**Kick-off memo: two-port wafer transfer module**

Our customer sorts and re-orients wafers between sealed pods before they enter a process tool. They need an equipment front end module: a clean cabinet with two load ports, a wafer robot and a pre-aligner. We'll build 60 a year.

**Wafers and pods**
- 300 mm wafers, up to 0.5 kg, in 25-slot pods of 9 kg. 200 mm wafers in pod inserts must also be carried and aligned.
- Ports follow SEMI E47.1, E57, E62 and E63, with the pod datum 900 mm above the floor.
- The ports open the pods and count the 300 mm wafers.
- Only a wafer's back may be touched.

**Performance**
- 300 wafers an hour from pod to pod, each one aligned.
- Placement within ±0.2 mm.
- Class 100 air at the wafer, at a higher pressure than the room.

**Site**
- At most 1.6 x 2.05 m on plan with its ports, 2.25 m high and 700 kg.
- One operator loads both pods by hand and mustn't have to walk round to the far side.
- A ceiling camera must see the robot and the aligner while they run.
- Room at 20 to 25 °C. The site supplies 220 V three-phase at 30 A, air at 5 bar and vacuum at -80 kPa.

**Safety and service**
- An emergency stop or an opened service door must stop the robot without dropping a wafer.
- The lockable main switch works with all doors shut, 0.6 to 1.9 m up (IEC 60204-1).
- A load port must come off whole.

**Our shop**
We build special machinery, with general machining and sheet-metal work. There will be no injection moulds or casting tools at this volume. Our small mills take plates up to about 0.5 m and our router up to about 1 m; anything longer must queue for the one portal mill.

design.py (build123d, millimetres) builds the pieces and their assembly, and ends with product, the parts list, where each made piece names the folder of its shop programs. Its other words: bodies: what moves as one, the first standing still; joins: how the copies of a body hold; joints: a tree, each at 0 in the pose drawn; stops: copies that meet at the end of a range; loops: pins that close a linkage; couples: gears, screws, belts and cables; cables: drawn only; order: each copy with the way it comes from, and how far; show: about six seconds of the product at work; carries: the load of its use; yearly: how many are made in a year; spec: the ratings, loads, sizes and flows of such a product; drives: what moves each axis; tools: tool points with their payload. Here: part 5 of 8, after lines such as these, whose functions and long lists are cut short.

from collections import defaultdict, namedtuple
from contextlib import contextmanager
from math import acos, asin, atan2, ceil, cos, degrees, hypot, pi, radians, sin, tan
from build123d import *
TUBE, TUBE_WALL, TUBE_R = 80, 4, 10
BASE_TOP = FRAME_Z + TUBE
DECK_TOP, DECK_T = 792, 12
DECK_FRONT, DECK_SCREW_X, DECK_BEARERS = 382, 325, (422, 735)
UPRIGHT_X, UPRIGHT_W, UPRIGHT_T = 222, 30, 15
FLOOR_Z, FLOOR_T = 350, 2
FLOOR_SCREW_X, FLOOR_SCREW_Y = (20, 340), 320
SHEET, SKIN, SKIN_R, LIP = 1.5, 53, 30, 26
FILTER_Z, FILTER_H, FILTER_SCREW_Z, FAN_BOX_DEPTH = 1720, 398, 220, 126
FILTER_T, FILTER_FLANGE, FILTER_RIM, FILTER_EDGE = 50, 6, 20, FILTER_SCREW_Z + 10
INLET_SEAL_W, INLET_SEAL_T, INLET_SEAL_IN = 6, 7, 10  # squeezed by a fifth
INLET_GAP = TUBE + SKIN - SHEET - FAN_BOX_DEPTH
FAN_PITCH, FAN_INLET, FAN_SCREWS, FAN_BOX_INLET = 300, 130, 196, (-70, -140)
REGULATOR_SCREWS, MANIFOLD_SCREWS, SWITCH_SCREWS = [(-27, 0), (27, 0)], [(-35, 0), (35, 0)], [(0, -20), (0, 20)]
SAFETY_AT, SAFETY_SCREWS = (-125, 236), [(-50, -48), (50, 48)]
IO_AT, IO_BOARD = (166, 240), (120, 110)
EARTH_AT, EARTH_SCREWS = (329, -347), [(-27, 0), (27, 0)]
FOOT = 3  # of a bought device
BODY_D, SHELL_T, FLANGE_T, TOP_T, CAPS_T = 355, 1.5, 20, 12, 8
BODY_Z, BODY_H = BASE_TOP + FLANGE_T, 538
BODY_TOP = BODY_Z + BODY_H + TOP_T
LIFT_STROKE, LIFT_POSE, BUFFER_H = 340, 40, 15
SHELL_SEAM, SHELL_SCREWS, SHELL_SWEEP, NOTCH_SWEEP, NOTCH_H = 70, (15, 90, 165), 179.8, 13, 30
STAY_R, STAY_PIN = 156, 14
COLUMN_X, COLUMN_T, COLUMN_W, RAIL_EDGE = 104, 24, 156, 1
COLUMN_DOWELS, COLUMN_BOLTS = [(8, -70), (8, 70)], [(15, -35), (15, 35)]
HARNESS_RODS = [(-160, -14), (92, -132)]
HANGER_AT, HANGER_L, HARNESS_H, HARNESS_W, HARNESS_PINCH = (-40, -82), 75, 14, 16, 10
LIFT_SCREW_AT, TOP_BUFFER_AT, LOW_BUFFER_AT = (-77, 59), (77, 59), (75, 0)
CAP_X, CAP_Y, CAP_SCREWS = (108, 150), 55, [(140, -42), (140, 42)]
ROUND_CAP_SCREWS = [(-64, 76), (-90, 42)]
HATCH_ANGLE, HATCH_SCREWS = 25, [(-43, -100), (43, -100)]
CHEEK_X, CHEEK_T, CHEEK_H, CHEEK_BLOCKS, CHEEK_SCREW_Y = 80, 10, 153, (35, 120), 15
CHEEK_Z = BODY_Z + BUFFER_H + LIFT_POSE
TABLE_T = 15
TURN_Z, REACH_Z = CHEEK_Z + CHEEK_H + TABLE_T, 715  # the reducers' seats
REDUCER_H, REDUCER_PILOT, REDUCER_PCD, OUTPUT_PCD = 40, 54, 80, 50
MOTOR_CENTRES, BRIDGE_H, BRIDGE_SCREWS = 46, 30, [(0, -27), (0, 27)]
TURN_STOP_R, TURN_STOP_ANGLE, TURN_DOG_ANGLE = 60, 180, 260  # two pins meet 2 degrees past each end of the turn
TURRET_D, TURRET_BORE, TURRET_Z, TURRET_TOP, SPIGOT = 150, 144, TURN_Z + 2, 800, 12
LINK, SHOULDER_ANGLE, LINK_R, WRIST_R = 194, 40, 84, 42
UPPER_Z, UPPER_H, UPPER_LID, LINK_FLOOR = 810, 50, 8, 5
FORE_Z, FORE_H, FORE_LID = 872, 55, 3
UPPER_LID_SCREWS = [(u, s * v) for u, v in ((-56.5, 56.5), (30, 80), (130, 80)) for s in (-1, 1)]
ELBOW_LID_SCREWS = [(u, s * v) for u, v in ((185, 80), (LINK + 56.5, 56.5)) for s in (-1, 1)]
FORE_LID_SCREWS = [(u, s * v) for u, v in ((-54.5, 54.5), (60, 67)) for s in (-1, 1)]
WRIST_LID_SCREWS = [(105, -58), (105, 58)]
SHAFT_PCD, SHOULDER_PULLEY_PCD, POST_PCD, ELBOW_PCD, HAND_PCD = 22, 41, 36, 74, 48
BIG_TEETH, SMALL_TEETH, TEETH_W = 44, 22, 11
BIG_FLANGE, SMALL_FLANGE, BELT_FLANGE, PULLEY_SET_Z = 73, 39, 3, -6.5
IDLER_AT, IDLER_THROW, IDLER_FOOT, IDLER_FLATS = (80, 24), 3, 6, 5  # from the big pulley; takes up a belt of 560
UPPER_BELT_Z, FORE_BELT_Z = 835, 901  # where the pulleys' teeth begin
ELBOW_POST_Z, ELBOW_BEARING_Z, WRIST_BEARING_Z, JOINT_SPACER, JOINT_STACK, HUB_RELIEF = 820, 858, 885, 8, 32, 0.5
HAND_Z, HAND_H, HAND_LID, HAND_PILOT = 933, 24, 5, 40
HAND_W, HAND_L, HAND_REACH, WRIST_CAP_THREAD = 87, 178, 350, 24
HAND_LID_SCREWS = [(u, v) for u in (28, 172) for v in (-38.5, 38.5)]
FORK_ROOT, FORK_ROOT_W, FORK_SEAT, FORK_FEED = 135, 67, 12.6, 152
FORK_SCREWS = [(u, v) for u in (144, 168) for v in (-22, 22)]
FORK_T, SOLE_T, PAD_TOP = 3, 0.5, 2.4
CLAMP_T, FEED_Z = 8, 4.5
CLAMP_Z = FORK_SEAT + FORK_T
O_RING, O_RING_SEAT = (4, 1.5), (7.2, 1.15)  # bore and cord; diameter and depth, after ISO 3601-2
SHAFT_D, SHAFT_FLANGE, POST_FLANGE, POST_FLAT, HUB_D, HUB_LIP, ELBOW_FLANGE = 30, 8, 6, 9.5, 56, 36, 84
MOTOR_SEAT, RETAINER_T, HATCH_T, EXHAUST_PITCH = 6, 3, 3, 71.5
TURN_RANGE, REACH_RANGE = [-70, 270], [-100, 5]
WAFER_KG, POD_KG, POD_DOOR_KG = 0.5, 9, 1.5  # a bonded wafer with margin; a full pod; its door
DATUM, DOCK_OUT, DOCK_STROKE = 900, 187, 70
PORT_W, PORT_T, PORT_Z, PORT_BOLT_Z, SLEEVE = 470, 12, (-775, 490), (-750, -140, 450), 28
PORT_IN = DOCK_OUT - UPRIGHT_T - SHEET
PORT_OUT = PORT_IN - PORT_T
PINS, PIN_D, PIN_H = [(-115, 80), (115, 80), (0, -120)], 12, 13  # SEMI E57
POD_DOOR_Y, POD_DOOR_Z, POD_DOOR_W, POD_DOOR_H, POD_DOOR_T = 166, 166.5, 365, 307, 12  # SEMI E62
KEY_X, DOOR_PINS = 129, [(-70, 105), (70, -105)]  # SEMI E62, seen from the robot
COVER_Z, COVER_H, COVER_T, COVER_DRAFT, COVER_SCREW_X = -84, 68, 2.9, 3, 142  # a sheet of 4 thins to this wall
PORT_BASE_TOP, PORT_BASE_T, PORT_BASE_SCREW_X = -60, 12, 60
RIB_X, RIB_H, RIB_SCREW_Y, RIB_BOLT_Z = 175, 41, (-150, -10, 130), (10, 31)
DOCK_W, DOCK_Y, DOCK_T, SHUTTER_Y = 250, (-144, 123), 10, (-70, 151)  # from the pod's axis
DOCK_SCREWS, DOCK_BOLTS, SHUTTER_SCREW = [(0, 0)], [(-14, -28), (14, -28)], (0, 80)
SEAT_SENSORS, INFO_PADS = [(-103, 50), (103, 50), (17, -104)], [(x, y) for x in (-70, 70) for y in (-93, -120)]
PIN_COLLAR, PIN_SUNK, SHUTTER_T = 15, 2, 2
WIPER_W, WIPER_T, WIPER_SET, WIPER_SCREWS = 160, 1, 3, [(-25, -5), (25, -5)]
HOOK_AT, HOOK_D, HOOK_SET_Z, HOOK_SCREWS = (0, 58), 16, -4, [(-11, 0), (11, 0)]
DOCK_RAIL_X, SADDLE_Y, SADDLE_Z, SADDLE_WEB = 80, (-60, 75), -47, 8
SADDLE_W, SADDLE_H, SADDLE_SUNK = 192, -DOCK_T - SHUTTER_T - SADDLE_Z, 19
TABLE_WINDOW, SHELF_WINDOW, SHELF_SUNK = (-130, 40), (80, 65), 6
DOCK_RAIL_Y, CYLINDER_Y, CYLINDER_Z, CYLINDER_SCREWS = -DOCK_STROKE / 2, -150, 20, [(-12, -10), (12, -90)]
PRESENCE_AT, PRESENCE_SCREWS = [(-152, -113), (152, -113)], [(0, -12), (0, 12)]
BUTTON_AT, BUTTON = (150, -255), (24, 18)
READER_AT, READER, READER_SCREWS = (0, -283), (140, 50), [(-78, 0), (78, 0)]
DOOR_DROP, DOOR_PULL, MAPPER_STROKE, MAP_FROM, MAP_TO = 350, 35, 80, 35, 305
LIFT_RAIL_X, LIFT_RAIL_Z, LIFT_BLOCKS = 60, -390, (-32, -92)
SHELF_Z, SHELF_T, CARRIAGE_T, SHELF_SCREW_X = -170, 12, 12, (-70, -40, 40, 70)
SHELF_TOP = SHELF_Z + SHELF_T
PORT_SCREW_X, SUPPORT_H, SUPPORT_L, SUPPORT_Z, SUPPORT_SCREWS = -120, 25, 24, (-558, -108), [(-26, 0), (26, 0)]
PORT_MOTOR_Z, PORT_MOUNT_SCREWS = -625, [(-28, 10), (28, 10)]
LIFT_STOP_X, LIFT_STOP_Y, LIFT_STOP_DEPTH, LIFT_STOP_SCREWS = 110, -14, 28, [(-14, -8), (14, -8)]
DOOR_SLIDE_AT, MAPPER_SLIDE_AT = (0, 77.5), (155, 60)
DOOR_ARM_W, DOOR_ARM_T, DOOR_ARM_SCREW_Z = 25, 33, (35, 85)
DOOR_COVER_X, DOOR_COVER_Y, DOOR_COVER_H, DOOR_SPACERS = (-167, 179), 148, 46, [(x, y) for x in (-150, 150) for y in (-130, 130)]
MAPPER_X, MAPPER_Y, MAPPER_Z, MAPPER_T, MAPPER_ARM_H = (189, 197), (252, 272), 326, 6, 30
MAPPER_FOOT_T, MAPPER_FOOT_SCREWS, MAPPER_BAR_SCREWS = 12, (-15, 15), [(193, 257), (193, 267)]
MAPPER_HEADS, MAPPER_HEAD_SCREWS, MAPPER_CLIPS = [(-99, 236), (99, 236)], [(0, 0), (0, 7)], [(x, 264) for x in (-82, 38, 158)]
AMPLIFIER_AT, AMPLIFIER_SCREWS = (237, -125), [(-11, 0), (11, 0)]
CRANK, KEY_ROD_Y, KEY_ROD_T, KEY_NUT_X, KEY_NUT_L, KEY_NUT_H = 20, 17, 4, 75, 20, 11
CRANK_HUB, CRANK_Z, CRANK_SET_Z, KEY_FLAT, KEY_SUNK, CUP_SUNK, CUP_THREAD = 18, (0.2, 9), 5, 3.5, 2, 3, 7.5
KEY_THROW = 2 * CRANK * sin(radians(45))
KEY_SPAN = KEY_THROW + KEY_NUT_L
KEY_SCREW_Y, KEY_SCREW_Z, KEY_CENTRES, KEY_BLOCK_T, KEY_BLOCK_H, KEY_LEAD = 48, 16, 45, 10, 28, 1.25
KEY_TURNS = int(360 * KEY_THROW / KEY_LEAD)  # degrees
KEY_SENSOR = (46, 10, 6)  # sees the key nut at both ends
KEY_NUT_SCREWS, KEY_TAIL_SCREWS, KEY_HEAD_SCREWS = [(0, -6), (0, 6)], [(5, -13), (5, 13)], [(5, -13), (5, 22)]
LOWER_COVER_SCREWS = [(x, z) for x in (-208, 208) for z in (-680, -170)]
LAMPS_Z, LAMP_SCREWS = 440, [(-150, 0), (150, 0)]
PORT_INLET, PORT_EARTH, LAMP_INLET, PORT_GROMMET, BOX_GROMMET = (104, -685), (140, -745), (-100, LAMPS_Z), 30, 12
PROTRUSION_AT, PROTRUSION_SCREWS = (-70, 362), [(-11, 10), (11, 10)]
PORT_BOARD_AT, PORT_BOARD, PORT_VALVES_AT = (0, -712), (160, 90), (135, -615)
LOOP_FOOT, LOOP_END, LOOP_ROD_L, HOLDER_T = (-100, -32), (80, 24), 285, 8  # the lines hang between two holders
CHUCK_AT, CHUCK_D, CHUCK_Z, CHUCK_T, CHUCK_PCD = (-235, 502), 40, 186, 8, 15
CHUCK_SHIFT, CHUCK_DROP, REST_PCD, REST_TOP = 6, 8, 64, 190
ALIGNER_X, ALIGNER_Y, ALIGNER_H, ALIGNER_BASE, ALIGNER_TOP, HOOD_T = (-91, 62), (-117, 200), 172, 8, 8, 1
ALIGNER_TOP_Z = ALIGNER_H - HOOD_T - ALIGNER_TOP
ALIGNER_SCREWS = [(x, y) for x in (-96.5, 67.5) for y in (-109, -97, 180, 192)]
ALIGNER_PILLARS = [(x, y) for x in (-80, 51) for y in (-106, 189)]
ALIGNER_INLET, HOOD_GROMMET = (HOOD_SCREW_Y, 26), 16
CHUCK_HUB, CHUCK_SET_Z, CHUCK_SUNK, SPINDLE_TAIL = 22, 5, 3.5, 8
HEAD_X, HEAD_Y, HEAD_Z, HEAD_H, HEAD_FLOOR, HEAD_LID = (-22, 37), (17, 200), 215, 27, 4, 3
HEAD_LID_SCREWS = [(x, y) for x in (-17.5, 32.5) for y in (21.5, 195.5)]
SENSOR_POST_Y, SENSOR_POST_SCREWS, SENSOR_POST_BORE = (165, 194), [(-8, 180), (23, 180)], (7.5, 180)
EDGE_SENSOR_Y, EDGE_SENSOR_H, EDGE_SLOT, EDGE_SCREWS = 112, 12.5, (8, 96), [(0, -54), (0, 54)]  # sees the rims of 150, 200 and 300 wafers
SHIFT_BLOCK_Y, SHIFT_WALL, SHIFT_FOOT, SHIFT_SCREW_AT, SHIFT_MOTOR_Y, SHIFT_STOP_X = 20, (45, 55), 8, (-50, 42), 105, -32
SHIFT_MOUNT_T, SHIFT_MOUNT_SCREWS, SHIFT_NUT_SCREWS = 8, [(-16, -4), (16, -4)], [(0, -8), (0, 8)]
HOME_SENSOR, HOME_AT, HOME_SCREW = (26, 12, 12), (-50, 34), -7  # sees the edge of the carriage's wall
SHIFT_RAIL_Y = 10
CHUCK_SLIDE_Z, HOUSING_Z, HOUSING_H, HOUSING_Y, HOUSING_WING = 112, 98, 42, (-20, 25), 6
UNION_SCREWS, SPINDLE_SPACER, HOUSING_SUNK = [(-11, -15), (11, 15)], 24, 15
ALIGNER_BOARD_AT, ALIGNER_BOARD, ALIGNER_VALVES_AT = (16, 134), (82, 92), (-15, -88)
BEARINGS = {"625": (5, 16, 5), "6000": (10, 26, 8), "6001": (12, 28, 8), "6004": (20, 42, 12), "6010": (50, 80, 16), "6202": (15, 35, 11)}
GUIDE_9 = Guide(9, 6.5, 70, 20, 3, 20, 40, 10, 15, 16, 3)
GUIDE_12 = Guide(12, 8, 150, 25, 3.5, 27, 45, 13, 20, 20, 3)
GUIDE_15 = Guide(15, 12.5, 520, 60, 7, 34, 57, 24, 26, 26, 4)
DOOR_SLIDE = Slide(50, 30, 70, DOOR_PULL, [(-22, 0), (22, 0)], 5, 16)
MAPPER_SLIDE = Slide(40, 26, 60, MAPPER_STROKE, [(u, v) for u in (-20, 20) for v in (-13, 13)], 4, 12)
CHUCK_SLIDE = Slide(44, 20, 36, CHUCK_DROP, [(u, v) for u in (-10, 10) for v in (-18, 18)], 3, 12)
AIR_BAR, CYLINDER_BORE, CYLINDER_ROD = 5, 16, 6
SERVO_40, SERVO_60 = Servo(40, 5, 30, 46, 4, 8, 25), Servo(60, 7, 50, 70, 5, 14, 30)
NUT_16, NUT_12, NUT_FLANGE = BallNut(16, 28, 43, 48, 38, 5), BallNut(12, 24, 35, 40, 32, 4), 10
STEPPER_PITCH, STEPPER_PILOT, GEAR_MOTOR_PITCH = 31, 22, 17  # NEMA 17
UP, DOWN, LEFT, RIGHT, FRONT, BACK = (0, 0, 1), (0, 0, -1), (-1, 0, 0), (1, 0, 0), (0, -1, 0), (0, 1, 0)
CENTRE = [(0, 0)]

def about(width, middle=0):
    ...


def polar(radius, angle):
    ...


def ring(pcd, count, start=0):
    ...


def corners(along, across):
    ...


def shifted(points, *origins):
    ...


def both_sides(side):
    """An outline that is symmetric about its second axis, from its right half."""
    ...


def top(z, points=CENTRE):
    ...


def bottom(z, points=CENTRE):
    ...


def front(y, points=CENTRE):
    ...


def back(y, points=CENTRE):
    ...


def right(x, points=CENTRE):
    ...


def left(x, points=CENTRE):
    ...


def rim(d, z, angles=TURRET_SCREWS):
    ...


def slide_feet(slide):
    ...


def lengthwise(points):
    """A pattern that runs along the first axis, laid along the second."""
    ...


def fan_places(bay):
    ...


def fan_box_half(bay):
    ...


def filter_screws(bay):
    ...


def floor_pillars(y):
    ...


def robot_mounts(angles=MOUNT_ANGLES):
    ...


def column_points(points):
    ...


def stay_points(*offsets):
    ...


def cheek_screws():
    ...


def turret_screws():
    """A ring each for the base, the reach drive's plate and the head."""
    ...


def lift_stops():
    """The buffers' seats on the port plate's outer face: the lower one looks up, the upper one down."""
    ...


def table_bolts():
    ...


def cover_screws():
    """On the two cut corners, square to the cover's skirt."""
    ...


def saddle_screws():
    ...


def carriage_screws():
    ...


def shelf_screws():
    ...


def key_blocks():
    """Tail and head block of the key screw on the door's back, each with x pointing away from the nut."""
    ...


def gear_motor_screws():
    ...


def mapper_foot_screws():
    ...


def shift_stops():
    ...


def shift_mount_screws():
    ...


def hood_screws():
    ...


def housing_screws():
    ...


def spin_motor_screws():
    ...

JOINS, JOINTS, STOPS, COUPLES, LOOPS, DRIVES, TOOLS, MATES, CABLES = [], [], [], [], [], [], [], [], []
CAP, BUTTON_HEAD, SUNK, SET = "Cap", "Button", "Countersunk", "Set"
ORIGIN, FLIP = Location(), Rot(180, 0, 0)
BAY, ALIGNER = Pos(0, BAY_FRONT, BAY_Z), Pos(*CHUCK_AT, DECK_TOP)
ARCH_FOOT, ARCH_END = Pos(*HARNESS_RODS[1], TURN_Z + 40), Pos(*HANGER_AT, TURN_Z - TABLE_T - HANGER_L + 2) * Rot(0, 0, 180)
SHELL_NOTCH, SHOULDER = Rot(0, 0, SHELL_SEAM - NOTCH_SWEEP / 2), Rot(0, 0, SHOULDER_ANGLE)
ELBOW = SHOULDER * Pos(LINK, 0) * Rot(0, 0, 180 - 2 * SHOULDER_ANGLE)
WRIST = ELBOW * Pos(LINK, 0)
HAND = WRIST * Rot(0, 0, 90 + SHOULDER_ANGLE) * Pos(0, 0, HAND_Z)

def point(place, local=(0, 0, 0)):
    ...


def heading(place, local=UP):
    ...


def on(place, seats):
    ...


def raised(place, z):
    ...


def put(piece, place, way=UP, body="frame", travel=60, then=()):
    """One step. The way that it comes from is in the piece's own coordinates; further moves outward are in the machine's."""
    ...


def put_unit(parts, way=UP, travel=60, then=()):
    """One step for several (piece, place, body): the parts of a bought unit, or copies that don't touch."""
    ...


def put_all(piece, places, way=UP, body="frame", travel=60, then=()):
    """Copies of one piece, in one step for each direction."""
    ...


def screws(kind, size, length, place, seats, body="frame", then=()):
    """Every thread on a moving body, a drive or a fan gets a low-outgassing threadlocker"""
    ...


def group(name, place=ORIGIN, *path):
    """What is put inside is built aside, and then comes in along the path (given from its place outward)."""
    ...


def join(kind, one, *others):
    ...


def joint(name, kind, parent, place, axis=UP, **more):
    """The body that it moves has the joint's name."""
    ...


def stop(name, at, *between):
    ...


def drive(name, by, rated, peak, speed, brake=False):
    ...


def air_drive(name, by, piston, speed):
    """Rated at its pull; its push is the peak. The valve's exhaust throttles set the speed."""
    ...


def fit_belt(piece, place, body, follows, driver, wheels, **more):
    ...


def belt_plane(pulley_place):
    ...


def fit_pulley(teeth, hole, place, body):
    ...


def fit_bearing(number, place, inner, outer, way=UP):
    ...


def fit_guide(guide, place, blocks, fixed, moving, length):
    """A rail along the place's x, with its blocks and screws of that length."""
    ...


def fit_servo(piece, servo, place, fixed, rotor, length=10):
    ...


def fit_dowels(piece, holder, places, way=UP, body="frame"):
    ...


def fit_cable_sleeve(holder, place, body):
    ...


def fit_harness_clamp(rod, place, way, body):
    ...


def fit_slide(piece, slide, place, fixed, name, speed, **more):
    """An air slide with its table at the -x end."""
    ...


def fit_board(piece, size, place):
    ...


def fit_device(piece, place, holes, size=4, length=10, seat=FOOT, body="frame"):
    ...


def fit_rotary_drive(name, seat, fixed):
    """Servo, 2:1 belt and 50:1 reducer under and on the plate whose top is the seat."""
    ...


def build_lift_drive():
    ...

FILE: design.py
def build_robot_body():
    flange, lid = Pos(0, 0, BASE_TOP), Pos(0, 0, BODY_TOP)
    joint("lift", "slide", "frame", Pos(0, 0, TURN_Z), range=[-LIFT_POSE, LIFT_STROKE - LIFT_POSE])
    joint("turn", "hinge", "lift", Pos(0, 0, TURN_Z), range=TURN_RANGE)
    put("Robot flange", flange)
    fan = put_unit([("Exhaust fan case", Pos(0, 0, BODY_Z)), ("Exhaust fan wheel", Pos(0, 0, BODY_Z), "exhaust fan")])
    screws(CAP, 4, 35, ORIGIN, top(BODY_Z + 25, corners(EXHAUST_PITCH, EXHAUST_PITCH)))
    joint("exhaust fan", "hinge", "frame", Pos(0, 0, BODY_Z))
    drive("exhaust fan", fan, 0.004, 0.008, 18000)
    stop("lift", -LIFT_POSE, "Lift cheek-1", put("Buffer", Pos(*LOW_BUFFER_AT, BODY_Z)))
    build_lift_drive()
    for k, side in enumerate((ORIGIN, Rot(0, 0, 180)), 1):
        column, cheek = side * Pos(COLUMN_X, 0, BODY_Z), side * Pos(CHEEK_X, 0, CHEEK_Z)
        with group(f"guide column {k}", side, (0, 0, 15), (150, 0, 0)):
            fit_dowels("Dowel 5x28", put("Guide column", column), on(column, top(-TOP_T, COLUMN_DOWELS)), DOWN)
            fit_guide(GUIDE_15, raised(column, BODY_H / 2) * Rot(0, -90, 0), [CHEEK_Z + z - BODY_Z - BODY_H / 2 for z in CHEEK_BLOCKS], "frame", "lift", 16)
            put("Lift cheek", cheek, LEFT, "lift")
            screws(CAP, 4, 10, cheek, left(4 - CHEEK_T, cheek_screws()), "lift")
    screws(CAP, 6, 25, flange, bottom(6, column_points(COLUMN_BOLTS)))
    seat = Pos(0, 0, TURN_Z)
    with group("lift table", ORIGIN, (0, 0, 500)):
        table = put("Lift table", seat, UP, "lift")
        fit_dowels("Dowel 8x40", table, on(seat, top(-TABLE_T, [polar(TURN_STOP_R, TURN_STOP_ANGLE)])), UP, "lift")
        hanger = put("Harness hanger", seat * Pos(*HANGER_AT, -TABLE_T - HANGER_L), DOWN, "lift")
        screws(CAP, 4, 25, seat, top(0, [HANGER_AT]), "lift")
        fit_harness_clamp(hanger, ARCH_END, DOWN, "lift")
        fit_rotary_drive("turn", seat, "lift")
        with group("turret base", ORIGIN, (0, 0, 100)):
            base = put("Turret base", raised(seat, REDUCER_H), UP, "turn")
            fit_cable_sleeve(base, raised(seat, REDUCER_H), "turn")
            fit_dowels("Dowel 8x40", base, on(seat, bottom(REDUCER_H + SPIGOT, [polar(TURN_STOP_R, TURN_DOG_ANGLE)])), UP, "turn")
        screws(CAP, 4, 16, seat, top(REDUCER_H + SPIGOT - 4, ring(OUTPUT_PCD, 6)), "turn")
    screws(CAP, 5, 20, seat, top(-5, corners(2 * CHEEK_X - CHEEK_T, 2 * CHEEK_SCREW_Y)), "lift")
    for x, y in ring(NUT_16.pcd, 4, 45):
        screws(CAP, 5, 20, seat * Pos(LIFT_SCREW_AT), bottom(-TABLE_T - NUT_FLANGE, [(x, y)]), "lift", [(0, 0, -35), (0, 200, 0)])
    stays = put_all("Body stay", [Rot(0, 0, a) * Pos(STAY_R, 0, BODY_Z) for a in (0, 120, 240)])
    screws(CAP, 6, 25, flange, bottom(6, stay_points(0)))
    rods = put_all("Harness rod", top(BODY_Z, HARNESS_RODS))
    screws(CAP, 4, 25, flange, bottom(4, HARNESS_RODS))
    fit_harness_clamp(rods[1], ARCH_FOOT, UP, "frame")
    with group("robot top", ORIGIN, (0, 0, 60)):
        put("Robot top", raised(lid, -TOP_T))
        stop("lift", LIFT_STROKE - LIFT_POSE, "Lift table-1", put("Buffer", lid * bottom(-TOP_T, [TOP_BUFFER_AT])[0]))
    for k, pin in enumerate(put_all("Dowel 5x28", on(lid, top(-28, stay_points(-STAY_PIN, STAY_PIN) + column_points(COLUMN_DOWELS))))):
        join("press", pin, [*stays, "Guide column-2", "Guide column-1"][k // 2])
    screws(CAP, 6, 20, lid, top(-6, column_points(COLUMN_BOLTS) + stay_points(0)))
    screws(CAP, 4, 16, lid, top(-4, HARNESS_RODS))
    put_unit([("Left column cap", lid), ("Right column cap", lid), ("Bearing cap", lid * Pos(LIFT_SCREW_AT)), ("Cable hatch", lid * Rot(0, 0, HATCH_ANGLE))])
    for seat in bottom(-TOP_T, both_sides(CAP_SCREWS)):
        screws(CAP, 3, 16, lid, [seat])
    for x, y in ROUND_CAP_SCREWS:
        screws(CAP, 3, 16, lid, bottom(-TOP_T, [(x, y)]), then=[(-x, -y, 0), (0, 0, 100)])
    screws(BUTTON_HEAD, 4, 10, lid * Rot(0, 0, HATCH_ANGLE), top(HATCH_T, HATCH_SCREWS))


def build_turret():
    tube_place, seat = Pos(0, 0, TURRET_Z), Pos(0, 0, REACH_Z)
    in_base, in_plate, in_head = turret_screws()
    joint("reach", "hinge", "turn", Pos(0, 0, UPPER_Z), range=REACH_RANGE)  # the controller ends the stroke at each station
    with group("turret", ORIGIN, (0, 0, 400)):
        put("Turret tube", tube_place, UP, "turn")
        with group("reach drive", ORIGIN, (0, 0, 250)):
            put("Reach drive plate", seat, UP, "turn")
            fit_rotary_drive("reach", seat, "turn")
            with group("shoulder shaft", ORIGIN, (0, 0, 100)):
                shaft = put("Shoulder shaft", raised(seat, REDUCER_H), UP, "reach")
                fit_cable_sleeve(shaft, raised(seat, REDUCER_H), "reach")
                fit_dowels("Dowel 5x14", shaft, on(SHOULDER, top(UPPER_Z + UPPER_H - 7, ring(SHAFT_PCD, 2, 90))), UP, "reach")
            screws(CAP, 4, 16, seat, top(REDUCER_H + SHAFT_FLANGE, ring(OUTPUT_PCD, 6)), "reach")
        screws(SUNK, 3, 10, tube_place, in_plate, "turn")
        put("Turret head", Pos(0, 0, TURRET_TOP), UP, "turn", 100)
        screws(SUNK, 3, 10, tube_place, in_head, "turn")
    for seat in in_base:
        screws(SUNK, 3, 10, tube_place, [seat], "turn", [(0, 5 * seat.position.Y, 0)])


def fit_joint_bearings(place, post, hub):
    """Two bearings and their spacers, from the place's z = 0 up."""
    width = BEARINGS["6004"][2]
    first = fit_bearing("6004", place, post, hub)
    put_unit([("Inner spacer", raised(place, width), post), ("Outer spacer", raised(place, width), hub)])
    return first, fit_bearing("6004", raised(place, width + JOINT_SPACER), post, hub)


def fit_arm_belt(place, link, axis_name, wheels, ratio):
    """With the idler on its back. The place is the belt's middle on the big pulley's axis, with x toward the small one."""
    name, axis, half = f"{axis_name} idler", place * Pos(IDLER_AT), BEARINGS["6202"][2] / 2
    with group(name, ORIGIN, (0, 0, 60)):
        eccentric = put("Idler eccentric", axis, UP, link)
        inner, roller = fit_bearing("6202", raised(axis, -half), link, name)
        join("press", inner, eccentric)
    screws(CAP, 5, 30, axis, top(half + IDLER_FLATS, [(IDLER_THROW, 0)]), link)
    joint(name, "hinge", link, axis)
    band = fit_belt("Arm belt", place, link, axis_name, link, wheels, ratio=ratio, planet=True)
    COUPLES.append({"follows": name, "drive": axis_name, "between": [roller, wheels[0]], "belt": band, "crossed": True})

def build_arm():
    upper, fore, post = raised(SHOULDER, UPPER_Z), raised(ELBOW, FORE_Z), SHOULDER * Pos(LINK, 0)
    upper_belt, fore_belt = raised(SHOULDER, UPPER_BELT_Z + TEETH_W / 2), raised(WRIST, FORE_BELT_Z + TEETH_W / 2) * Rot(0, 0, 180)
    joint("elbow", "hinge", "reach", fore)
    joint("wrist", "hinge", "elbow", HAND)
    with group("upper arm", ORIGIN, (0, 0, 80)):
        arm = put("Upper arm", upper, UP, "reach")
        join("press", fit_bearing("6010", upper, "turn", "reach", DOWN)[1], arm)
    standing = put("Shoulder pulley", Pos(0, 0, UPPER_BELT_Z), UP, "turn")
    screws(CAP, 3, 25, ORIGIN, top(UPPER_BELT_Z + TEETH_W - 3, ring(SHOULDER_PULLEY_PCD, 6)), "turn")
    put("Elbow post", raised(post, ELBOW_POST_Z), UP, "reach")
    screws(CAP, 4, 14, post, top(ELBOW_POST_Z + POST_FLANGE, ring(POST_PCD, 4, 45)), "reach")
    with group("elbow hub", ORIGIN, (0, 0, 100)):
        hub = put("Elbow hub", raised(ELBOW, UPPER_BELT_Z), UP, "elbow")
        fit_joint_bearings(raised(ELBOW, ELBOW_BEARING_Z), "reach", "elbow")
    fit_arm_belt(upper_belt, "reach", "elbow", [hub, standing], -BIG_TEETH / SMALL_TEETH)
    for lid in ("Shoulder lid", "Elbow lid"):
        put(lid, raised(upper, UPPER_H), UP, "reach")
    screws(CAP, 3, 10, upper, top(UPPER_H + UPPER_LID - 3, UPPER_LID_SCREWS + ELBOW_LID_SCREWS), "reach")
    screws(CAP, 4, 12, upper, top(UPPER_H + UPPER_LID - 4, ring(SHAFT_PCD, 4, 45)), "reach")
    with group("forearm", ORIGIN, (0, 0, 80)):
        put("Forearm", fore, UP, "elbow")
        put("Wrist post", raised(WRIST, FORE_Z + LINK_FLOOR), UP, "elbow")
        screws(SUNK, 4, 10, WRIST, bottom(FORE_Z, ring(POST_PCD, 4, 45)), "elbow")
    screws(CAP, 4, 12, fore, top(LINK_FLOOR, ring(ELBOW_PCD, 6)), "elbow")
    steering = put("Elbow pulley", raised(post, FORE_BELT_Z), UP, "reach")
    screws(SET, 3, 5, post, right(POST_FLAT + 5, [(0, FORE_BELT_Z + PULLEY_SET_Z)]), "reach", [heading(post, (15, 0, 0)), (0, 0, 1200)])
    put("Lock nut", raised(post, FORE_BELT_Z + TEETH_W), UP, "reach")
    with group("wrist hub", ORIGIN, (0, 0, 60)):
        wrist = put("Wrist hub", raised(HAND, WRIST_BEARING_Z - HAND_Z), UP, "wrist")
        steered = put("Wrist pulley", raised(HAND, FORE_BELT_Z - HAND_Z), DOWN, "wrist")
        join("press", steered, wrist)  # shrunk on at 120 C
        for _, outer in fit_joint_bearings(raised(WRIST, WRIST_BEARING_Z + JOINT_STACK) * FLIP, "elbow", "wrist"):
            join("press", outer, wrist)
    put("Lock nut", raised(WRIST, WRIST_BEARING_Z + JOINT_STACK), UP, "elbow")
    fit_arm_belt(fore_belt, "elbow", "wrist", [steered, steering], -SMALL_TEETH / BIG_TEETH)
    for lid in ("Forearm lid", "Wrist lid"):
        put(lid, raised(fore, FORE_H), UP, "elbow")
    screws(SUNK, 3, 10, fore, top(FORE_H + FORE_LID, FORE_LID_SCREWS + WRIST_LID_SCREWS), "elbow")


def build_hand():
    fork_place = HAND * Pos(HAND_REACH, 0, FORK_SEAT)
    put("Wrist block", HAND, UP, "wrist")
    screws(CAP, 3, 10, HAND, top(LINK_FLOOR, ring(HAND_PCD, 6, 30)), "wrist")
    with group("fork", HAND, (0, 0, 40)):
        sole = put("Fork sole", fork_place, UP, "wrist")
        join("glue", put("Fork", fork_place, UP, "wrist"), sole)
    put("O-ring", HAND * Pos(FORK_FEED, 0, CLAMP_Z + O_RING_SEAT[1] / 2), UP, "wrist")
    put("Fork clamp", HAND * Pos(FORK_ROOT, 0, CLAMP_Z), UP, "wrist")
    put("Hose barb", HAND * left(FORK_ROOT, [(0, CLAMP_Z + FEED_Z)])[0], UP, "wrist", 10)
    screws(CAP, 3, 16, HAND, top(CLAMP_Z + CLAMP_T - 3, FORK_SCREWS), "wrist")
    put("Hand lid", raised(HAND, HAND_H), UP, "wrist")
    screws(SUNK, 3, 10, HAND, top(HAND_H + HAND_LID, HAND_LID_SCREWS), "wrist")
    put("Wrist cap", raised(HAND, HAND_H + HAND_LID), UP, "wrist")
    TOOLS.append({"on": "Fork-1", "at": point(fork_place, (0, 0, PAD_TOP)), "payload_kg": WAFER_KG})


def build_robot():
    with group("robot", ORIGIN, (0, 0, 1900)):
        build_robot_body()
        build_turret()
    for x, y in robot_mounts():
        screws(CAP, 8, 35, ORIGIN, top(BODY_Z, [(x, y)]), then=[(x / 2, y / 2, 0), (0, 0, 1900)])
    join("glue", put("Cable entry", SHELL_NOTCH * Pos(BODY_D / 2, 0, BODY_Z), RIGHT, travel=30, then=[(0, 0, 1900)]), "Robot flange-1")
    for piece, angle, out in (("Plain shell", SHELL_SEAM, -600), ("Robot shell", SHELL_SEAM + 180, 600)):
        shell = Rot(0, 0, angle)
        put(piece, raised(shell, BASE_TOP), BACK, travel=40, then=[(0, 0, 25), (out, 0, 0)])
        screws(BUTTON_HEAD, 4, 8, shell, rim(BODY_D, BASE_TOP + FLANGE_T / 2, SHELL_SCREWS) + rim(BODY_D, BODY_TOP - TOP_T / 2, SHELL_SCREWS))


def build_floor_and_deck():
    base, pillars = Pos(0, 0, BASE_TOP), floor_pillars(-FLOOR_SCREW_Y) + floor_pillars(FLOOR_SCREW_Y)
    fit_device("Safety controller", base * Pos(SAFETY_AT), SAFETY_SCREWS)
    fit_device("Earth bar", base * Pos(EARTH_AT), EARTH_SCREWS, length=12, seat=6)
    fit_board("Interface board", IO_BOARD, base * Pos(IO_AT))
    put_all("Floor pillar", top(BASE_TOP, pillars))
    for angle in (0, 180):
        put("Floor half", Pos(0, 0, FLOOR_Z) * Rot(0, 0, angle), RIGHT, travel=4, then=[(0, 0, 1700)])
    screws(BUTTON_HEAD, 4, 10, ORIGIN, top(FLOOR_Z + FLOOR_T, pillars))
    put("Deck", Pos(0, DECK_FRONT, DECK_TOP - DECK_T), travel=1300)
    screws(CAP, 8, 16, ORIGIN, top(DECK_TOP - 8, [(x, y) for x in about(2 * DECK_SCREW_X) for y in DECK_BEARERS]))


def build_spindle():
    housing_place, width = raised(ALIGNER, HOUSING_Z), BEARINGS["6001"][2]
    housing = put("Spindle housing", housing_place, UP, "chuck lift")
    join("press", fit_bearing("6001", raised(housing_place, width + SPINDLE_SPACER), "chuck", "chuck lift", DOWN)[1], housing)
    put_unit([("Spindle spacer", raised(housing_place, width), "chuck"), ("Housing spacer", raised(housing_place, width), "chuck lift")], DOWN)
    join("press", fit_bearing("6001", housing_place, "chuck", "chuck lift", DOWN)[1], housing)
    put("Chuck spindle", housing_place, UP, "chuck")
    put("Thin nut M12", housing_place * FLIP, UP, "chuck")
    put_unit([("Union case", housing_place, "chuck lift"), ("Union rotor", raised(housing_place, -SPINDLE_TAIL), "chuck")], DOWN)
    screws(CAP, 3, 8, housing_place, bottom(-FOOT, UNION_SCREWS), "chuck lift")
    motor_place = housing_place * Pos(-MOTOR_CENTRES, 0, HOUSING_H - HOUSING_WING)
    motor = put_unit([("Spin motor case", motor_place, "chuck lift"), ("Spin motor shaft", motor_place, "spin motor")], DOWN)
    screws(CAP, 3, 10, housing_place, spin_motor_screws(), "chuck lift")
    wheel_place = raised(housing_place, HOUSING_H + 1)
    wheel = fit_pulley(28, 12, wheel_place, "chuck")
    pinion = fit_pulley(14, 5, wheel_place * Pos(-MOTOR_CENTRES, 0), "spin motor")
    joint("chuck", "hinge", "chuck lift", housing_place)
    joint("spin motor", "hinge", "chuck lift", motor_place)
    fit_belt("Motor belt", belt_plane(wheel_place) * Rot(0, 0, 180), "chuck lift", "spin motor", "chuck", [pinion, wheel], ratio=2)
    drive("chuck", motor, 0.5, 0.6, 360)


def build_chuck_stage():
    base, carriage_place = raised(ALIGNER, ALIGNER_BASE), raised(ALIGNER, ALIGNER_BASE + GUIDE_12.height)
    joint("chuck shift", "slide", "frame", carriage_place, BACK, range=[-CHUCK_SHIFT, CHUCK_SHIFT])
    fit_guide(GUIDE_12, base * Pos(0, SHIFT_RAIL_Y) * Rot(0, 0, 90), [SHIFT_BLOCK_Y - SHIFT_RAIL_Y], "frame", "chuck shift", 10)
    pins = put_all("Dowel 5x28", on(ALIGNER, top(0, shift_stops())))
    fit_device("Home sensor", base * Pos(HOME_AT) * Rot(0, 0, 90), [(HOME_SCREW, 0)], 3, 16, HOME_SENSOR[2] - 3)
    carriage = put("Shift carriage", carriage_place, UP, "chuck shift")
    for pin, end in zip(pins, (-CHUCK_SHIFT, CHUCK_SHIFT)):
        join("press", pin, "Aligner base-1")
        stop("chuck shift", end, carriage, pin)
    screws(CAP, 3, 12, carriage_place, top(SHIFT_FOOT, shifted(corners(GUIDE_12.across, GUIDE_12.along), (0, SHIFT_BLOCK_Y))), "chuck shift")
    slide = ALIGNER * front(SHIFT_WALL[0], [(0, CHUCK_SLIDE_Z)])[0] * Rot(0, 0, -90)
    fit_slide("Chuck slide", CHUCK_SLIDE, slide, "chuck shift", "chuck lift", 30)
    screws(CAP, 4, 16, slide, bottom(SHIFT_WALL[0] - SHIFT_WALL[1], slide_feet(CHUCK_SLIDE)), "chuck shift")
    motor_place, nut_place = ALIGNER * front(SHIFT_MOTOR_Y, [SHIFT_SCREW_AT])[0], ALIGNER * back(SHIFT_WALL[1], [SHIFT_SCREW_AT])[0]
    put("Shift motor mount", base * Pos(SHIFT_SCREW_AT[0], SHIFT_MOTOR_Y))
    screws(SUNK, 4, 16, ALIGNER, bottom(0, shift_mount_screws()))
    case, screw, nut = put_unit([("Shift motor case", motor_place), ("Shift screw", motor_place, "shift screw"), ("Shift nut", nut_place, "chuck shift")], DOWN, 180)
    screws(CAP, 3, 12, motor_place, top(SHIFT_MOUNT_T, corners(STEPPER_PITCH, STEPPER_PITCH)))
    screws(CAP, 3, 10, nut_place, top(4, SHIFT_NUT_SCREWS), "chuck shift")
    joint("shift screw", "hinge", "frame", motor_place)
    COUPLES.append({"follows": "shift screw", "drive": "chuck shift", "ratio": 180, "between": [screw, nut], "unit": True})
    drive("chuck shift", [case, screw], 100, 150, 20)
    with group("chuck spindle", ALIGNER, (0, -150, 0)):
        build_spindle()
    screws(CAP, 3, 35, ALIGNER * Pos(0, HOUSING_SUNK, HOUSING_Z), housing_screws(), "chuck lift")


def build_aligner():
    base, lid, head = raised(ALIGNER, ALIGNER_BASE), raised(ALIGNER, ALIGNER_TOP_Z), raised(ALIGNER, HEAD_Z)
    with group("aligner", ORIGIN, (0, 0, 1300)):
        put("Aligner base", ALIGNER)
        build_chuck_stage()
        fit_board("Aligner board", ALIGNER_BOARD, base * Pos(ALIGNER_BOARD_AT))
        fit_device("Valve manifold", base * Pos(ALIGNER_VALVES_AT), MANIFOLD_SCREWS)
        put_all("Aligner pillar", on(base, top(0, ALIGNER_PILLARS)))
        screws(SUNK, 4, 16, ALIGNER, bottom(0, ALIGNER_PILLARS))
        with group("aligner top", ORIGIN, (0, 0, 60)):
            put("Aligner top", lid)
            fit_device("Line sensor", lid * bottom(0, [(0, EDGE_SENSOR_Y)])[0], EDGE_SCREWS, 3, 16, EDGE_SENSOR_H)
            put("Sensor post", raised(lid, ALIGNER_TOP))
            screws(CAP, 4, 16, lid, bottom(0, SENSOR_POST_SCREWS))
        screws(SUNK, 4, 16, lid, top(ALIGNER_TOP, ALIGNER_PILLARS))
        put("Aligner hood", ALIGNER, travel=250)
        screws(BUTTON_HEAD, 3, 8, ALIGNER, hood_screws())
        put("Hood grommet", ALIGNER * left(ALIGNER_X[0], [ALIGNER_INLET])[0])
        put("Chuck hub", raised(ALIGNER, ALIGNER_H), UP, "chuck")
        screws(SET, 3, 6, ALIGNER, left(-9.5, [(0, ALIGNER_H + CHUCK_SET_Z)]), "chuck")
        put("O-ring", raised(ALIGNER, CHUCK_Z + O_RING_SEAT[1] / 2), UP, "chuck")
        chuck = put("Chuck", raised(ALIGNER, CHUCK_Z), UP, "chuck")
        screws(CAP, 3, 10, ALIGNER, top(CHUCK_Z + CHUCK_T - CHUCK_SUNK, ring(CHUCK_PCD, 3, 90)), "chuck")
        put_all("Rest pin", on(ALIGNER, top(ALIGNER_H, ring(REST_PCD, 3, 60))))
        with group("sensor head", ORIGIN, (0, 0, 60)):
            put("Sensor head", head)
            put("Head grommet", head * Pos(*SENSOR_POST_BORE, HEAD_FLOOR))
        screws(CAP, 4, 12, head, top(HEAD_FLOOR, SENSOR_POST_SCREWS))
        fit_device("Edge light", head * Pos(0, EDGE_SENSOR_Y, HEAD_FLOOR), EDGE_SCREWS, 3, 16, EDGE_SENSOR_H)
        put("Sensor lid", raised(head, HEAD_H))
        screws(SUNK, 3, 10, head, top(HEAD_H + HEAD_LID, HEAD_LID_SCREWS))
    screws(CAP, 4, 16, base, top(0, ALIGNER_SCREWS))
    TOOLS.append({"on": chuck, "at": point(ALIGNER, (0, 0, CHUCK_Z + CHUCK_T)), "payload_kg": WAFER_KG})


def fit_line_holder(place, body="frame"):
    put("Line holder", place, DOWN, body)
    screws(CAP, 4, 16, place, bottom(-HOLDER_T), body)


def shelf_slides(port):
    return port * Pos(*DOOR_SLIDE_AT, SHELF_TOP) * Rot(0, 0, 90), port * Pos(*MAPPER_SLIDE_AT, SHELF_TOP) * Rot(0, 0, -90)


def build_port_lift(name, port):
    lift, screw_body = f"{name} door lift", f"{name} lift screw"
    face = port * Pos(0, PORT_OUT)
    axis, shelf_place = face * Pos(PORT_SCREW_X, -SUPPORT_H), raised(port, SHELF_Z)
    carriage = face * Pos(0, -GUIDE_15.height, SHELF_Z)
    joint(lift, "slide", "frame", carriage, DOWN, range=[0, DOOR_DROP], after={f"{name} door": DOOR_PULL})
    for seat in front(0, [(x, LIFT_RAIL_Z) for x in about(2 * LIFT_RAIL_X)]):
        fit_guide(GUIDE_15, face * seat * Rot(0, 0, 90), [SHELF_Z + z - LIFT_RAIL_Z for z in LIFT_BLOCKS], "frame", lift, 16)
    put("Port carriage", carriage, FRONT, lift)
    screws(CAP, 4, 12, carriage, front(4 - CARRIAGE_T, carriage_screws()), lift)
    with group(f"{name} shelf", port, (0, -100, 0)):
        shelf = put("Port shelf", shelf_place, UP, lift)
        fit_line_holder(shelf_place * Pos(LOOP_END), lift)
        door_slide, mapper_slide = shelf_slides(port)
        fit_slide("Door slide", DOOR_SLIDE, door_slide, lift, f"{name} door", 70)
        screws(CAP, 4, 12, door_slide, bottom(SHELF_SUNK - SHELF_T, slide_feet(DOOR_SLIDE)), lift)
        fit_slide("Mapper slide", MAPPER_SLIDE, mapper_slide, lift, f"{name} mapper", 150, after={f"{name} door": DOOR_PULL, lift: MAP_FROM})
        screws(CAP, 4, 12, mapper_slide, bottom(SHELF_SUNK - SHELF_T, slide_feet(MAPPER_SLIDE)), lift)
    screws(CAP, 5, 16, shelf_place, top(SHELF_T - 5, shelf_screws()), lift)

    def fit_support(z):
        place = raised(axis, z)
        _, inner = put_unit([("Support housing", place), ("Support sleeve", raised(place, -SUPPORT_L / 2), screw_body)])
        screws(CAP, 6, 35, place, front(1, SUPPORT_SCREWS))
        return inner

    fit_support(SUPPORT_Z[0])
    screw, nut = put_unit([("Port ball screw", raised(axis, SUPPORT_Z[0]), screw_body), ("Port ball nut", raised(axis, SHELF_TOP), lift)], travel=500)
    screws(CAP, 4, 20, axis, top(SHELF_TOP + NUT_FLANGE, ring(NUT_12.pcd, 4, 45)), lift)
    join("press", fit_support(SUPPORT_Z[1]), screw)  # on a k5 journal, drawn at its nominal size
    put("Thin nut M10", raised(axis, SUPPORT_Z[0] - SUPPORT_L / 2) * FLIP, UP, screw_body)
    mount = raised(axis, PORT_MOTOR_Z)
    coupling = put("Coupling", raised(mount, SERVO_40.shaft_l - 12), DOWN, screw_body)
    put("Port motor mount", mount, DOWN)
    screws(CAP, 4, 35, mount, front(0, PORT_MOUNT_SCREWS))
    motor = fit_servo("Port motor", SERVO_40, mount, "frame", screw_body)
    join("clamp", coupling, screw, motor[1])
    COUPLES.append({"follows": screw_body, "drive": lift, "ratio": 72, "between": [screw, nut], "unit": True})
    drive(lift, motor, 360, 1000, 250, brake=True)
    for block, end in zip(on(face, lift_stops()), (DOOR_DROP, 0)):
        with group(f"{name} lift stop at {end}", port, (0, -100, 0)):
            put("Stop block", block)
            stop(lift, end, shelf, put("Buffer", block * Pos(0, LIFT_STOP_Y)))
        screws(CAP, 4, 35, block, front(-LIFT_STOP_DEPTH, LIFT_STOP_SCREWS))


def door_back(port):
    return port * back(POD_DOOR_Y + POD_DOOR_T, [(0, POD_DOOR_Z)])[0]


def build_key_drive(name, door_place):
    door, rod_body, screw_body, rotor = f"{name} door", f"{name} key rod", f"{name} key screw", f"{name} key motor"
    rail = door_place * Pos(0, KEY_ROD_Y)
    rod = rail * Pos(-KEY_THROW / 2, 0, GUIDE_9.height)
    tail, head = on(door_place, key_blocks())
    fit_guide(GUIDE_9, rail, [-KEY_THROW / 2], door, rod_body, 8)
    put("Key rod", rod, UP, rod_body)
    screws(CAP, 3, 8, rod, top(KEY_ROD_T, corners(GUIDE_9.along, GUIDE_9.across)), rod_body)
    fit_device("Key sensor", door_place * Pos(KEY_NUT_X, KEY_SCREW_Y), CENTRE, 3, 8, KEY_SENSOR[2] - 3, door)
    screw_axis, motor_axis = on(head, right(0, [(0, KEY_SCREW_Z), (KEY_CENTRES, KEY_SCREW_Z)]))
    with group(f"{name} key drive", door_place, (0, 0, 60)):
        head_block = put("Key head block", head, UP, door)
        join("press", fit_bearing("625", screw_axis, screw_body, door, DOWN)[1], head_block)
        motor = put_unit([("Key motor case", motor_axis, door), ("Key motor shaft", motor_axis, rotor)], DOWN)
        screws(CAP, 3, 12, head * Pos(-3, 0), gear_motor_screws(), door)
        screw = put("Key screw", raised(screw_axis, -KEY_SPAN), DOWN, screw_body)
        pinion = fit_pulley(14, 5, raised(motor_axis, KEY_BLOCK_T + 0.5), rotor)
        wheel = fit_pulley(14, 5, raised(screw_axis, KEY_BLOCK_T + 0.5), screw_body)
        fit_belt("Key belt", belt_plane(raised(screw_axis, KEY_BLOCK_T + 0.5)), door, screw_body, rotor, [wheel, pinion])
        nut = put("Key nut", rod * Pos(KEY_NUT_X, 0, KEY_ROD_T), LEFT, rod_body)
        with group(f"{name} key tail block", tail, (30, 0, 0)):
            tail_block = put("Key tail block", tail, UP, door)
            join("press", fit_bearing("625", raised(screw_axis, -KEY_SPAN - 5), screw_body, door)[1], tail_block)
    screws(CAP, 3, 35, tail, top(KEY_BLOCK_H, KEY_TAIL_SCREWS), door)
    screws(CAP, 3, 35, head, top(KEY_BLOCK_H, KEY_HEAD_SCREWS), door)
    screws(CAP, 3, 16, rod * Pos(KEY_NUT_X, 0, KEY_ROD_T), top(KEY_NUT_H, KEY_NUT_SCREWS), rod_body)
    joint(rotor, "hinge", door, motor_axis, DOWN, range=[0, KEY_TURNS])
    joint(screw_body, "hinge", door, screw_axis, DOWN)
    joint(rod_body, "slide", door, rod, RIGHT, range=[0, KEY_THROW])
    stop(rod_body, 0, nut, tail_block)
    stop(rod_body, KEY_THROW, nut, head_block)
    COUPLES.append({"follows": rod_body, "drive": screw_body, "ratio": KEY_LEAD / 360, "between": [nut, screw]})
    drive(rotor, motor, 0.1, 0.2, 1800)


def build_port_door(name, port):
    door, place = f"{name} door", door_back(port)
    arm = port * Pos(0, DOOR_SLIDE_AT[1] - DOOR_PULL / 2, SHELF_TOP + DOOR_SLIDE.height)
    with group(door, port, (0, 200, 0)):
        plate = put("Port door", place, UP, door)
        put_all("Suction cup", on(place, bottom(CUP_SUNK - POD_DOOR_T, DOOR_PINS)), UP, door)
        put_all("Registration pin", on(place, bottom(-POD_DOOR_T, DOOR_PINS)), UP, door)
        for k, x in enumerate(about(2 * KEY_X), 1):
            key, axis = f"{name} key {k}", place * Pos(x, 0)
            pin = axis * Pos(*polar(CRANK, 135), CRANK_Z[0] + 0.3)
            join("press", put("Key bush", axis * FLIP, DOWN, door), plate)  # sold oversize for an H7 bore, drawn as fitted
            put("Latch key", raised(axis, -POD_DOOR_T) * Rot(0, 180, 0), UP, key)
            with group(f"{name} crank {k}", axis, (0, 0, 30)):
                crank = put("Key crank", axis, UP, key)
                join("press", put("Dowel 5x14", pin, UP, key), crank)
            screws(SET, 3, 5, axis, left(-KEY_FLAT - 5, [(0, CRANK_SET_Z)]), key)
            joint(key, "hinge", door, axis, DOWN)
            LOOPS.append({"between": [f"{name} key rod", key], "type": "slot", "at": point(pin, (0, 0, 12)), "axis": heading(place), "along": heading(place, BACK)})
        build_key_drive(name, place)
        put("Door arm", arm, BACK, door)
        screws(CAP, 5, 40, place, top(DOOR_ARM_T, [(0, z - POD_DOOR_Z) for z in DOOR_ARM_SCREW_Z]), door)
        put_all("Door spacer", on(place, top(0, DOOR_SPACERS)), UP, door)
        put("Door cover", place, UP, door)
        screws(BUTTON_HEAD, 4, 8, place, top(DOOR_COVER_H, DOOR_SPACERS), door)
    screws(CAP, 5, 40, arm, top(DOOR_ARM_T, lengthwise(DOOR_SLIDE.holes)), door)
    TOOLS.append({"on": plate, "at": point(place, (0, 0, -POD_DOOR_T)), "payload_kg": POD_DOOR_KG})
    MATES.append([plate, "port door", point(place, (0, 0, -POD_DOOR_T)), heading(place, DOWN)])


def build_mapper(name, port):
    mapper = f"{name} mapper"
    foot = port * Pos(MAPPER_SLIDE_AT[0], MAPPER_SLIDE_AT[1] + MAPPER_STROKE / 2, SHELF_TOP + MAPPER_SLIDE.height)
    bar_top = raised(port, MAPPER_Z + MAPPER_T)
    put("Mapper foot", foot, UP, mapper)
    screws(CAP, 4, 14, foot, top(MAPPER_FOOT_T - 4, lengthwise(MAPPER_SLIDE.holes)), mapper)
    with group(mapper, port, (0, 200, 0)):
        put("Mapper arm", port * Pos(MAPPER_X[0], 0), UP, mapper)
        fit_device("Fibre amplifier", port * left(MAPPER_X[0], [AMPLIFIER_AT])[0], AMPLIFIER_SCREWS, 3, 12, 7, mapper)
        put("Mapper bar", port * Pos(0, MAPPER_Y[1], MAPPER_Z), UP, mapper)
        screws(CAP, 3, 12, bar_top, top(0, MAPPER_BAR_SCREWS), mapper)
        put_all("Mapper head", on(bar_top, top(0, MAPPER_HEADS)), UP, mapper)
        screws(CAP, 2, 10, bar_top, top(5, shifted(MAPPER_HEAD_SCREWS, *MAPPER_HEADS)), mapper)
        put_all("Cable saddle", on(bar_top, top(0, MAPPER_CLIPS)), UP, mapper)
        screws(CAP, 3, 8, bar_top, top(2, MAPPER_CLIPS), mapper)
    screws(SUNK, 4, 16, port, right(MAPPER_X[1], mapper_foot_screws()), mapper)


def build_dock(name, port):
    dock, hook = f"{name} dock", f"{name} hook"
    base, pod = raised(port, PORT_BASE_TOP), port * Pos(0, -DOCK_STROKE)
    saddle, cylinder, actuator = raised(pod, SADDLE_Z), base * Pos(0, CYLINDER_Y), pod * Pos(*HOOK_AT, SADDLE_Z + SADDLE_H - SADDLE_WEB)
    with group(f"{name} table", port, (0, -250, 0)):
        put("Table base", base)
        put_all("Table rib", on(base, top(0, ring(2 * RIB_X, 2))))
        screws(CAP, 5, 16, base, bottom(5 - PORT_BASE_T, [(x, y) for x in about(2 * RIB_X) for y in RIB_SCREW_Y]))
        for x in about(2 * DOCK_RAIL_X):
            fit_guide(GUIDE_12, base * Pos(x, DOCK_RAIL_Y) * Rot(0, 0, 90), [-DOCK_STROKE / 2], "frame", dock, 10)
        with group(f"{name} saddle", port, (0, 0, 60)):
            put("Dock saddle", saddle, UP, dock)
            vane = put_unit([("Hook actuator", actuator, dock), ("Hook actuator shaft", actuator, hook)], DOWN)
            screws(CAP, 3, 10, actuator, top(SADDLE_WEB - 3, HOOK_SCREWS), dock)
            put("Pod hook", pod * Pos(HOOK_AT), UP, hook)
            screws(SET, 3, 6, pod * Pos(HOOK_AT), left(-HOOK_D / 2, [(0, HOOK_SET_Z)]), hook)
        screws(CAP, 3, 20, saddle, top(SADDLE_H - SADDLE_SUNK, saddle_screws()), dock)
        ram = put_unit([("Dock cylinder", cylinder), ("Dock piston", pod * back(SADDLE_Y[0], [(0, PORT_BASE_TOP + CYLINDER_Z)])[0], dock)], FRONT, 180)
        screws(CAP, 4, 40, cylinder, top(CYLINDER_Z + 11, CYLINDER_SCREWS))
        fit_device("Tag reader", base * Pos(READER_AT), READER_SCREWS)
        loop_rod = base * Pos(*LOOP_FOOT, -PORT_BASE_T - LOOP_ROD_L)
        put("Loop rod", loop_rod, DOWN)
        screws(CAP, 4, 20, base, top(0, [LOOP_FOOT]))
        fit_line_holder(loop_rod)
        for place in on(base, top(0, PRESENCE_AT)):
            fit_device("Presence sensor", place, PRESENCE_SCREWS, 3)
    screws(CAP, 6, 20, port, back(PORT_IN - 6, table_bolts()))
    cover = put("Table cover", raised(port, COVER_Z), travel=45, then=[heading(port, (0, -550, 0))])
    screws(BUTTON_HEAD, 4, 12, port, cover_screws())
    join("snap", put("Load button", port * Pos(*BUTTON_AT, COVER_Z + COVER_H)), cover)
    with group(f"{name} dock plate", port, (0, 0, 40)):
        plate = put("Dock plate", pod, UP, dock)
        for piece, points in (("Kinematic pin", PINS), ("Seating sensor", SEAT_SENSORS), ("Info pad sensor", INFO_PADS)):
            put_all(piece, on(pod, top(0, points)), UP, dock)
        with group(f"{name} shutter", port, (0, 0, -40)):
            underside = raised(pod, -DOCK_T - SHUTTER_T)
            shutter = put("Dock shutter", underside, UP, dock)
            join("press", put("Clinch nut", underside * bottom(0, [SHUTTER_SCREW])[0], UP, dock), shutter)
        screws(SUNK, 4, 14, pod, top(0, [SHUTTER_SCREW]), dock)
        wiper = pod * front(DOCK_Y[0] + WIPER_SET)[0]
        put("Dock wiper", wiper, UP, dock)
        screws(CAP, 3, 8, wiper, top(WIPER_T, WIPER_SCREWS), dock)
    screws(CAP, 6, 14, pod, top(-6, DOCK_BOLTS), dock)
    screws(SUNK, 4, 20, pod, top(0, DOCK_SCREWS), dock)
    joint(dock, "slide", "frame", saddle, BACK, range=[0, DOCK_STROKE])
    stop(dock, 0, *ram)
    stop(dock, DOCK_STROKE, *ram)
    air_drive(dock, ram, CYLINDER_BORE, 100)
    joint(hook, "hinge", dock, actuator, range=[0, 90])
    drive(hook, vane, 0.12, 0.12, 180)
    TOOLS.append({"on": plate, "at": point(pod), "payload_kg": POD_KG})
    MATES.append([plate, "load port", point(pod), list(UP)])


def build_port(name, port):
    face = port * front(PORT_OUT)[0]
    bolts = [(x, z) for x in about(2 * UPRIGHT_X) for z in PORT_BOLT_Z]
    with group(f"{name} port", port, (0, -200, 0)):
        put("Port plate", port * Pos(0, PORT_OUT))
        put("Port grommet", face * Pos(PORT_INLET))
        put("Earth screw", face * Pos(PORT_EARTH), travel=11)
        build_port_lift(name, port)
        build_port_door(name, port)
        build_mapper(name, port)
        build_dock(name, port)
        fit_board("Port board", PORT_BOARD, face * Pos(PORT_BOARD_AT))
        fit_device("Valve manifold", face * Pos(PORT_VALVES_AT), MANIFOLD_SCREWS)
        fit_device("Status lamps", face * Pos(0, LAMPS_Z), LAMP_SCREWS, 3)
        fit_device("Protrusion sensor", port * back(PORT_IN, [PROTRUSION_AT])[0], PROTRUSION_SCREWS, 3)
        put("Lower cover", port * Pos(0, PORT_OUT), FRONT, travel=500)
        screws(BUTTON_HEAD, 4, 8, face, top(HOOD_T, LOWER_COVER_SCREWS))
    put_all("Bolt sleeve", on(face, top(0, bolts)))
    screws(CAP, 8, 55, face, top(SLEEVE, bolts))


def build_filter_unit(name, wall, bay):
    box = wall * Pos(0, TUBE, FILTER_Z)
    with group(f"{name.lower()} fan box", wall, (0, 160, 0), (0, 0, 600)):
        sheet = put(f"{name} fan box", box)
        put("Box grommet", box * left(-fan_box_half(bay), [FAN_BOX_INLET])[0])
        for k, place in enumerate(on(box, back(SHEET - FAN_BOX_DEPTH, fan_places(bay))), 1):
            wheel = f"{name.lower()} fan {k}"
            drive(wheel, put_unit([("Blower case", place), ("Blower wheel", place, wheel)], travel=150), 0.18, 0.3, 15000)
            screws(BUTTON_HEAD, 4, 10, place, bottom(-SHEET, corners(FAN_SCREWS, FAN_SCREWS)))
            joint(wheel, "hinge", "frame", place)
        join("glue", put(f"{name} inlet seal", box * Pos(0, -FAN_BOX_DEPTH - (INLET_GAP + INLET_SEAL_T) / 2), FRONT), sheet)
    with group(f"{name.lower()} filter", wall, (0, FILTER_T + 10, 0)):
        cell = put(f"{name} filter", box * Pos(0, SHEET))
        join("glue", put(f"{name} filter gasket", box * Pos(0, SHEET), FRONT), cell)
    screws(BUTTON_HEAD, 5, 16, box, back(SHEET + FILTER_FLANGE, filter_screws(bay)))
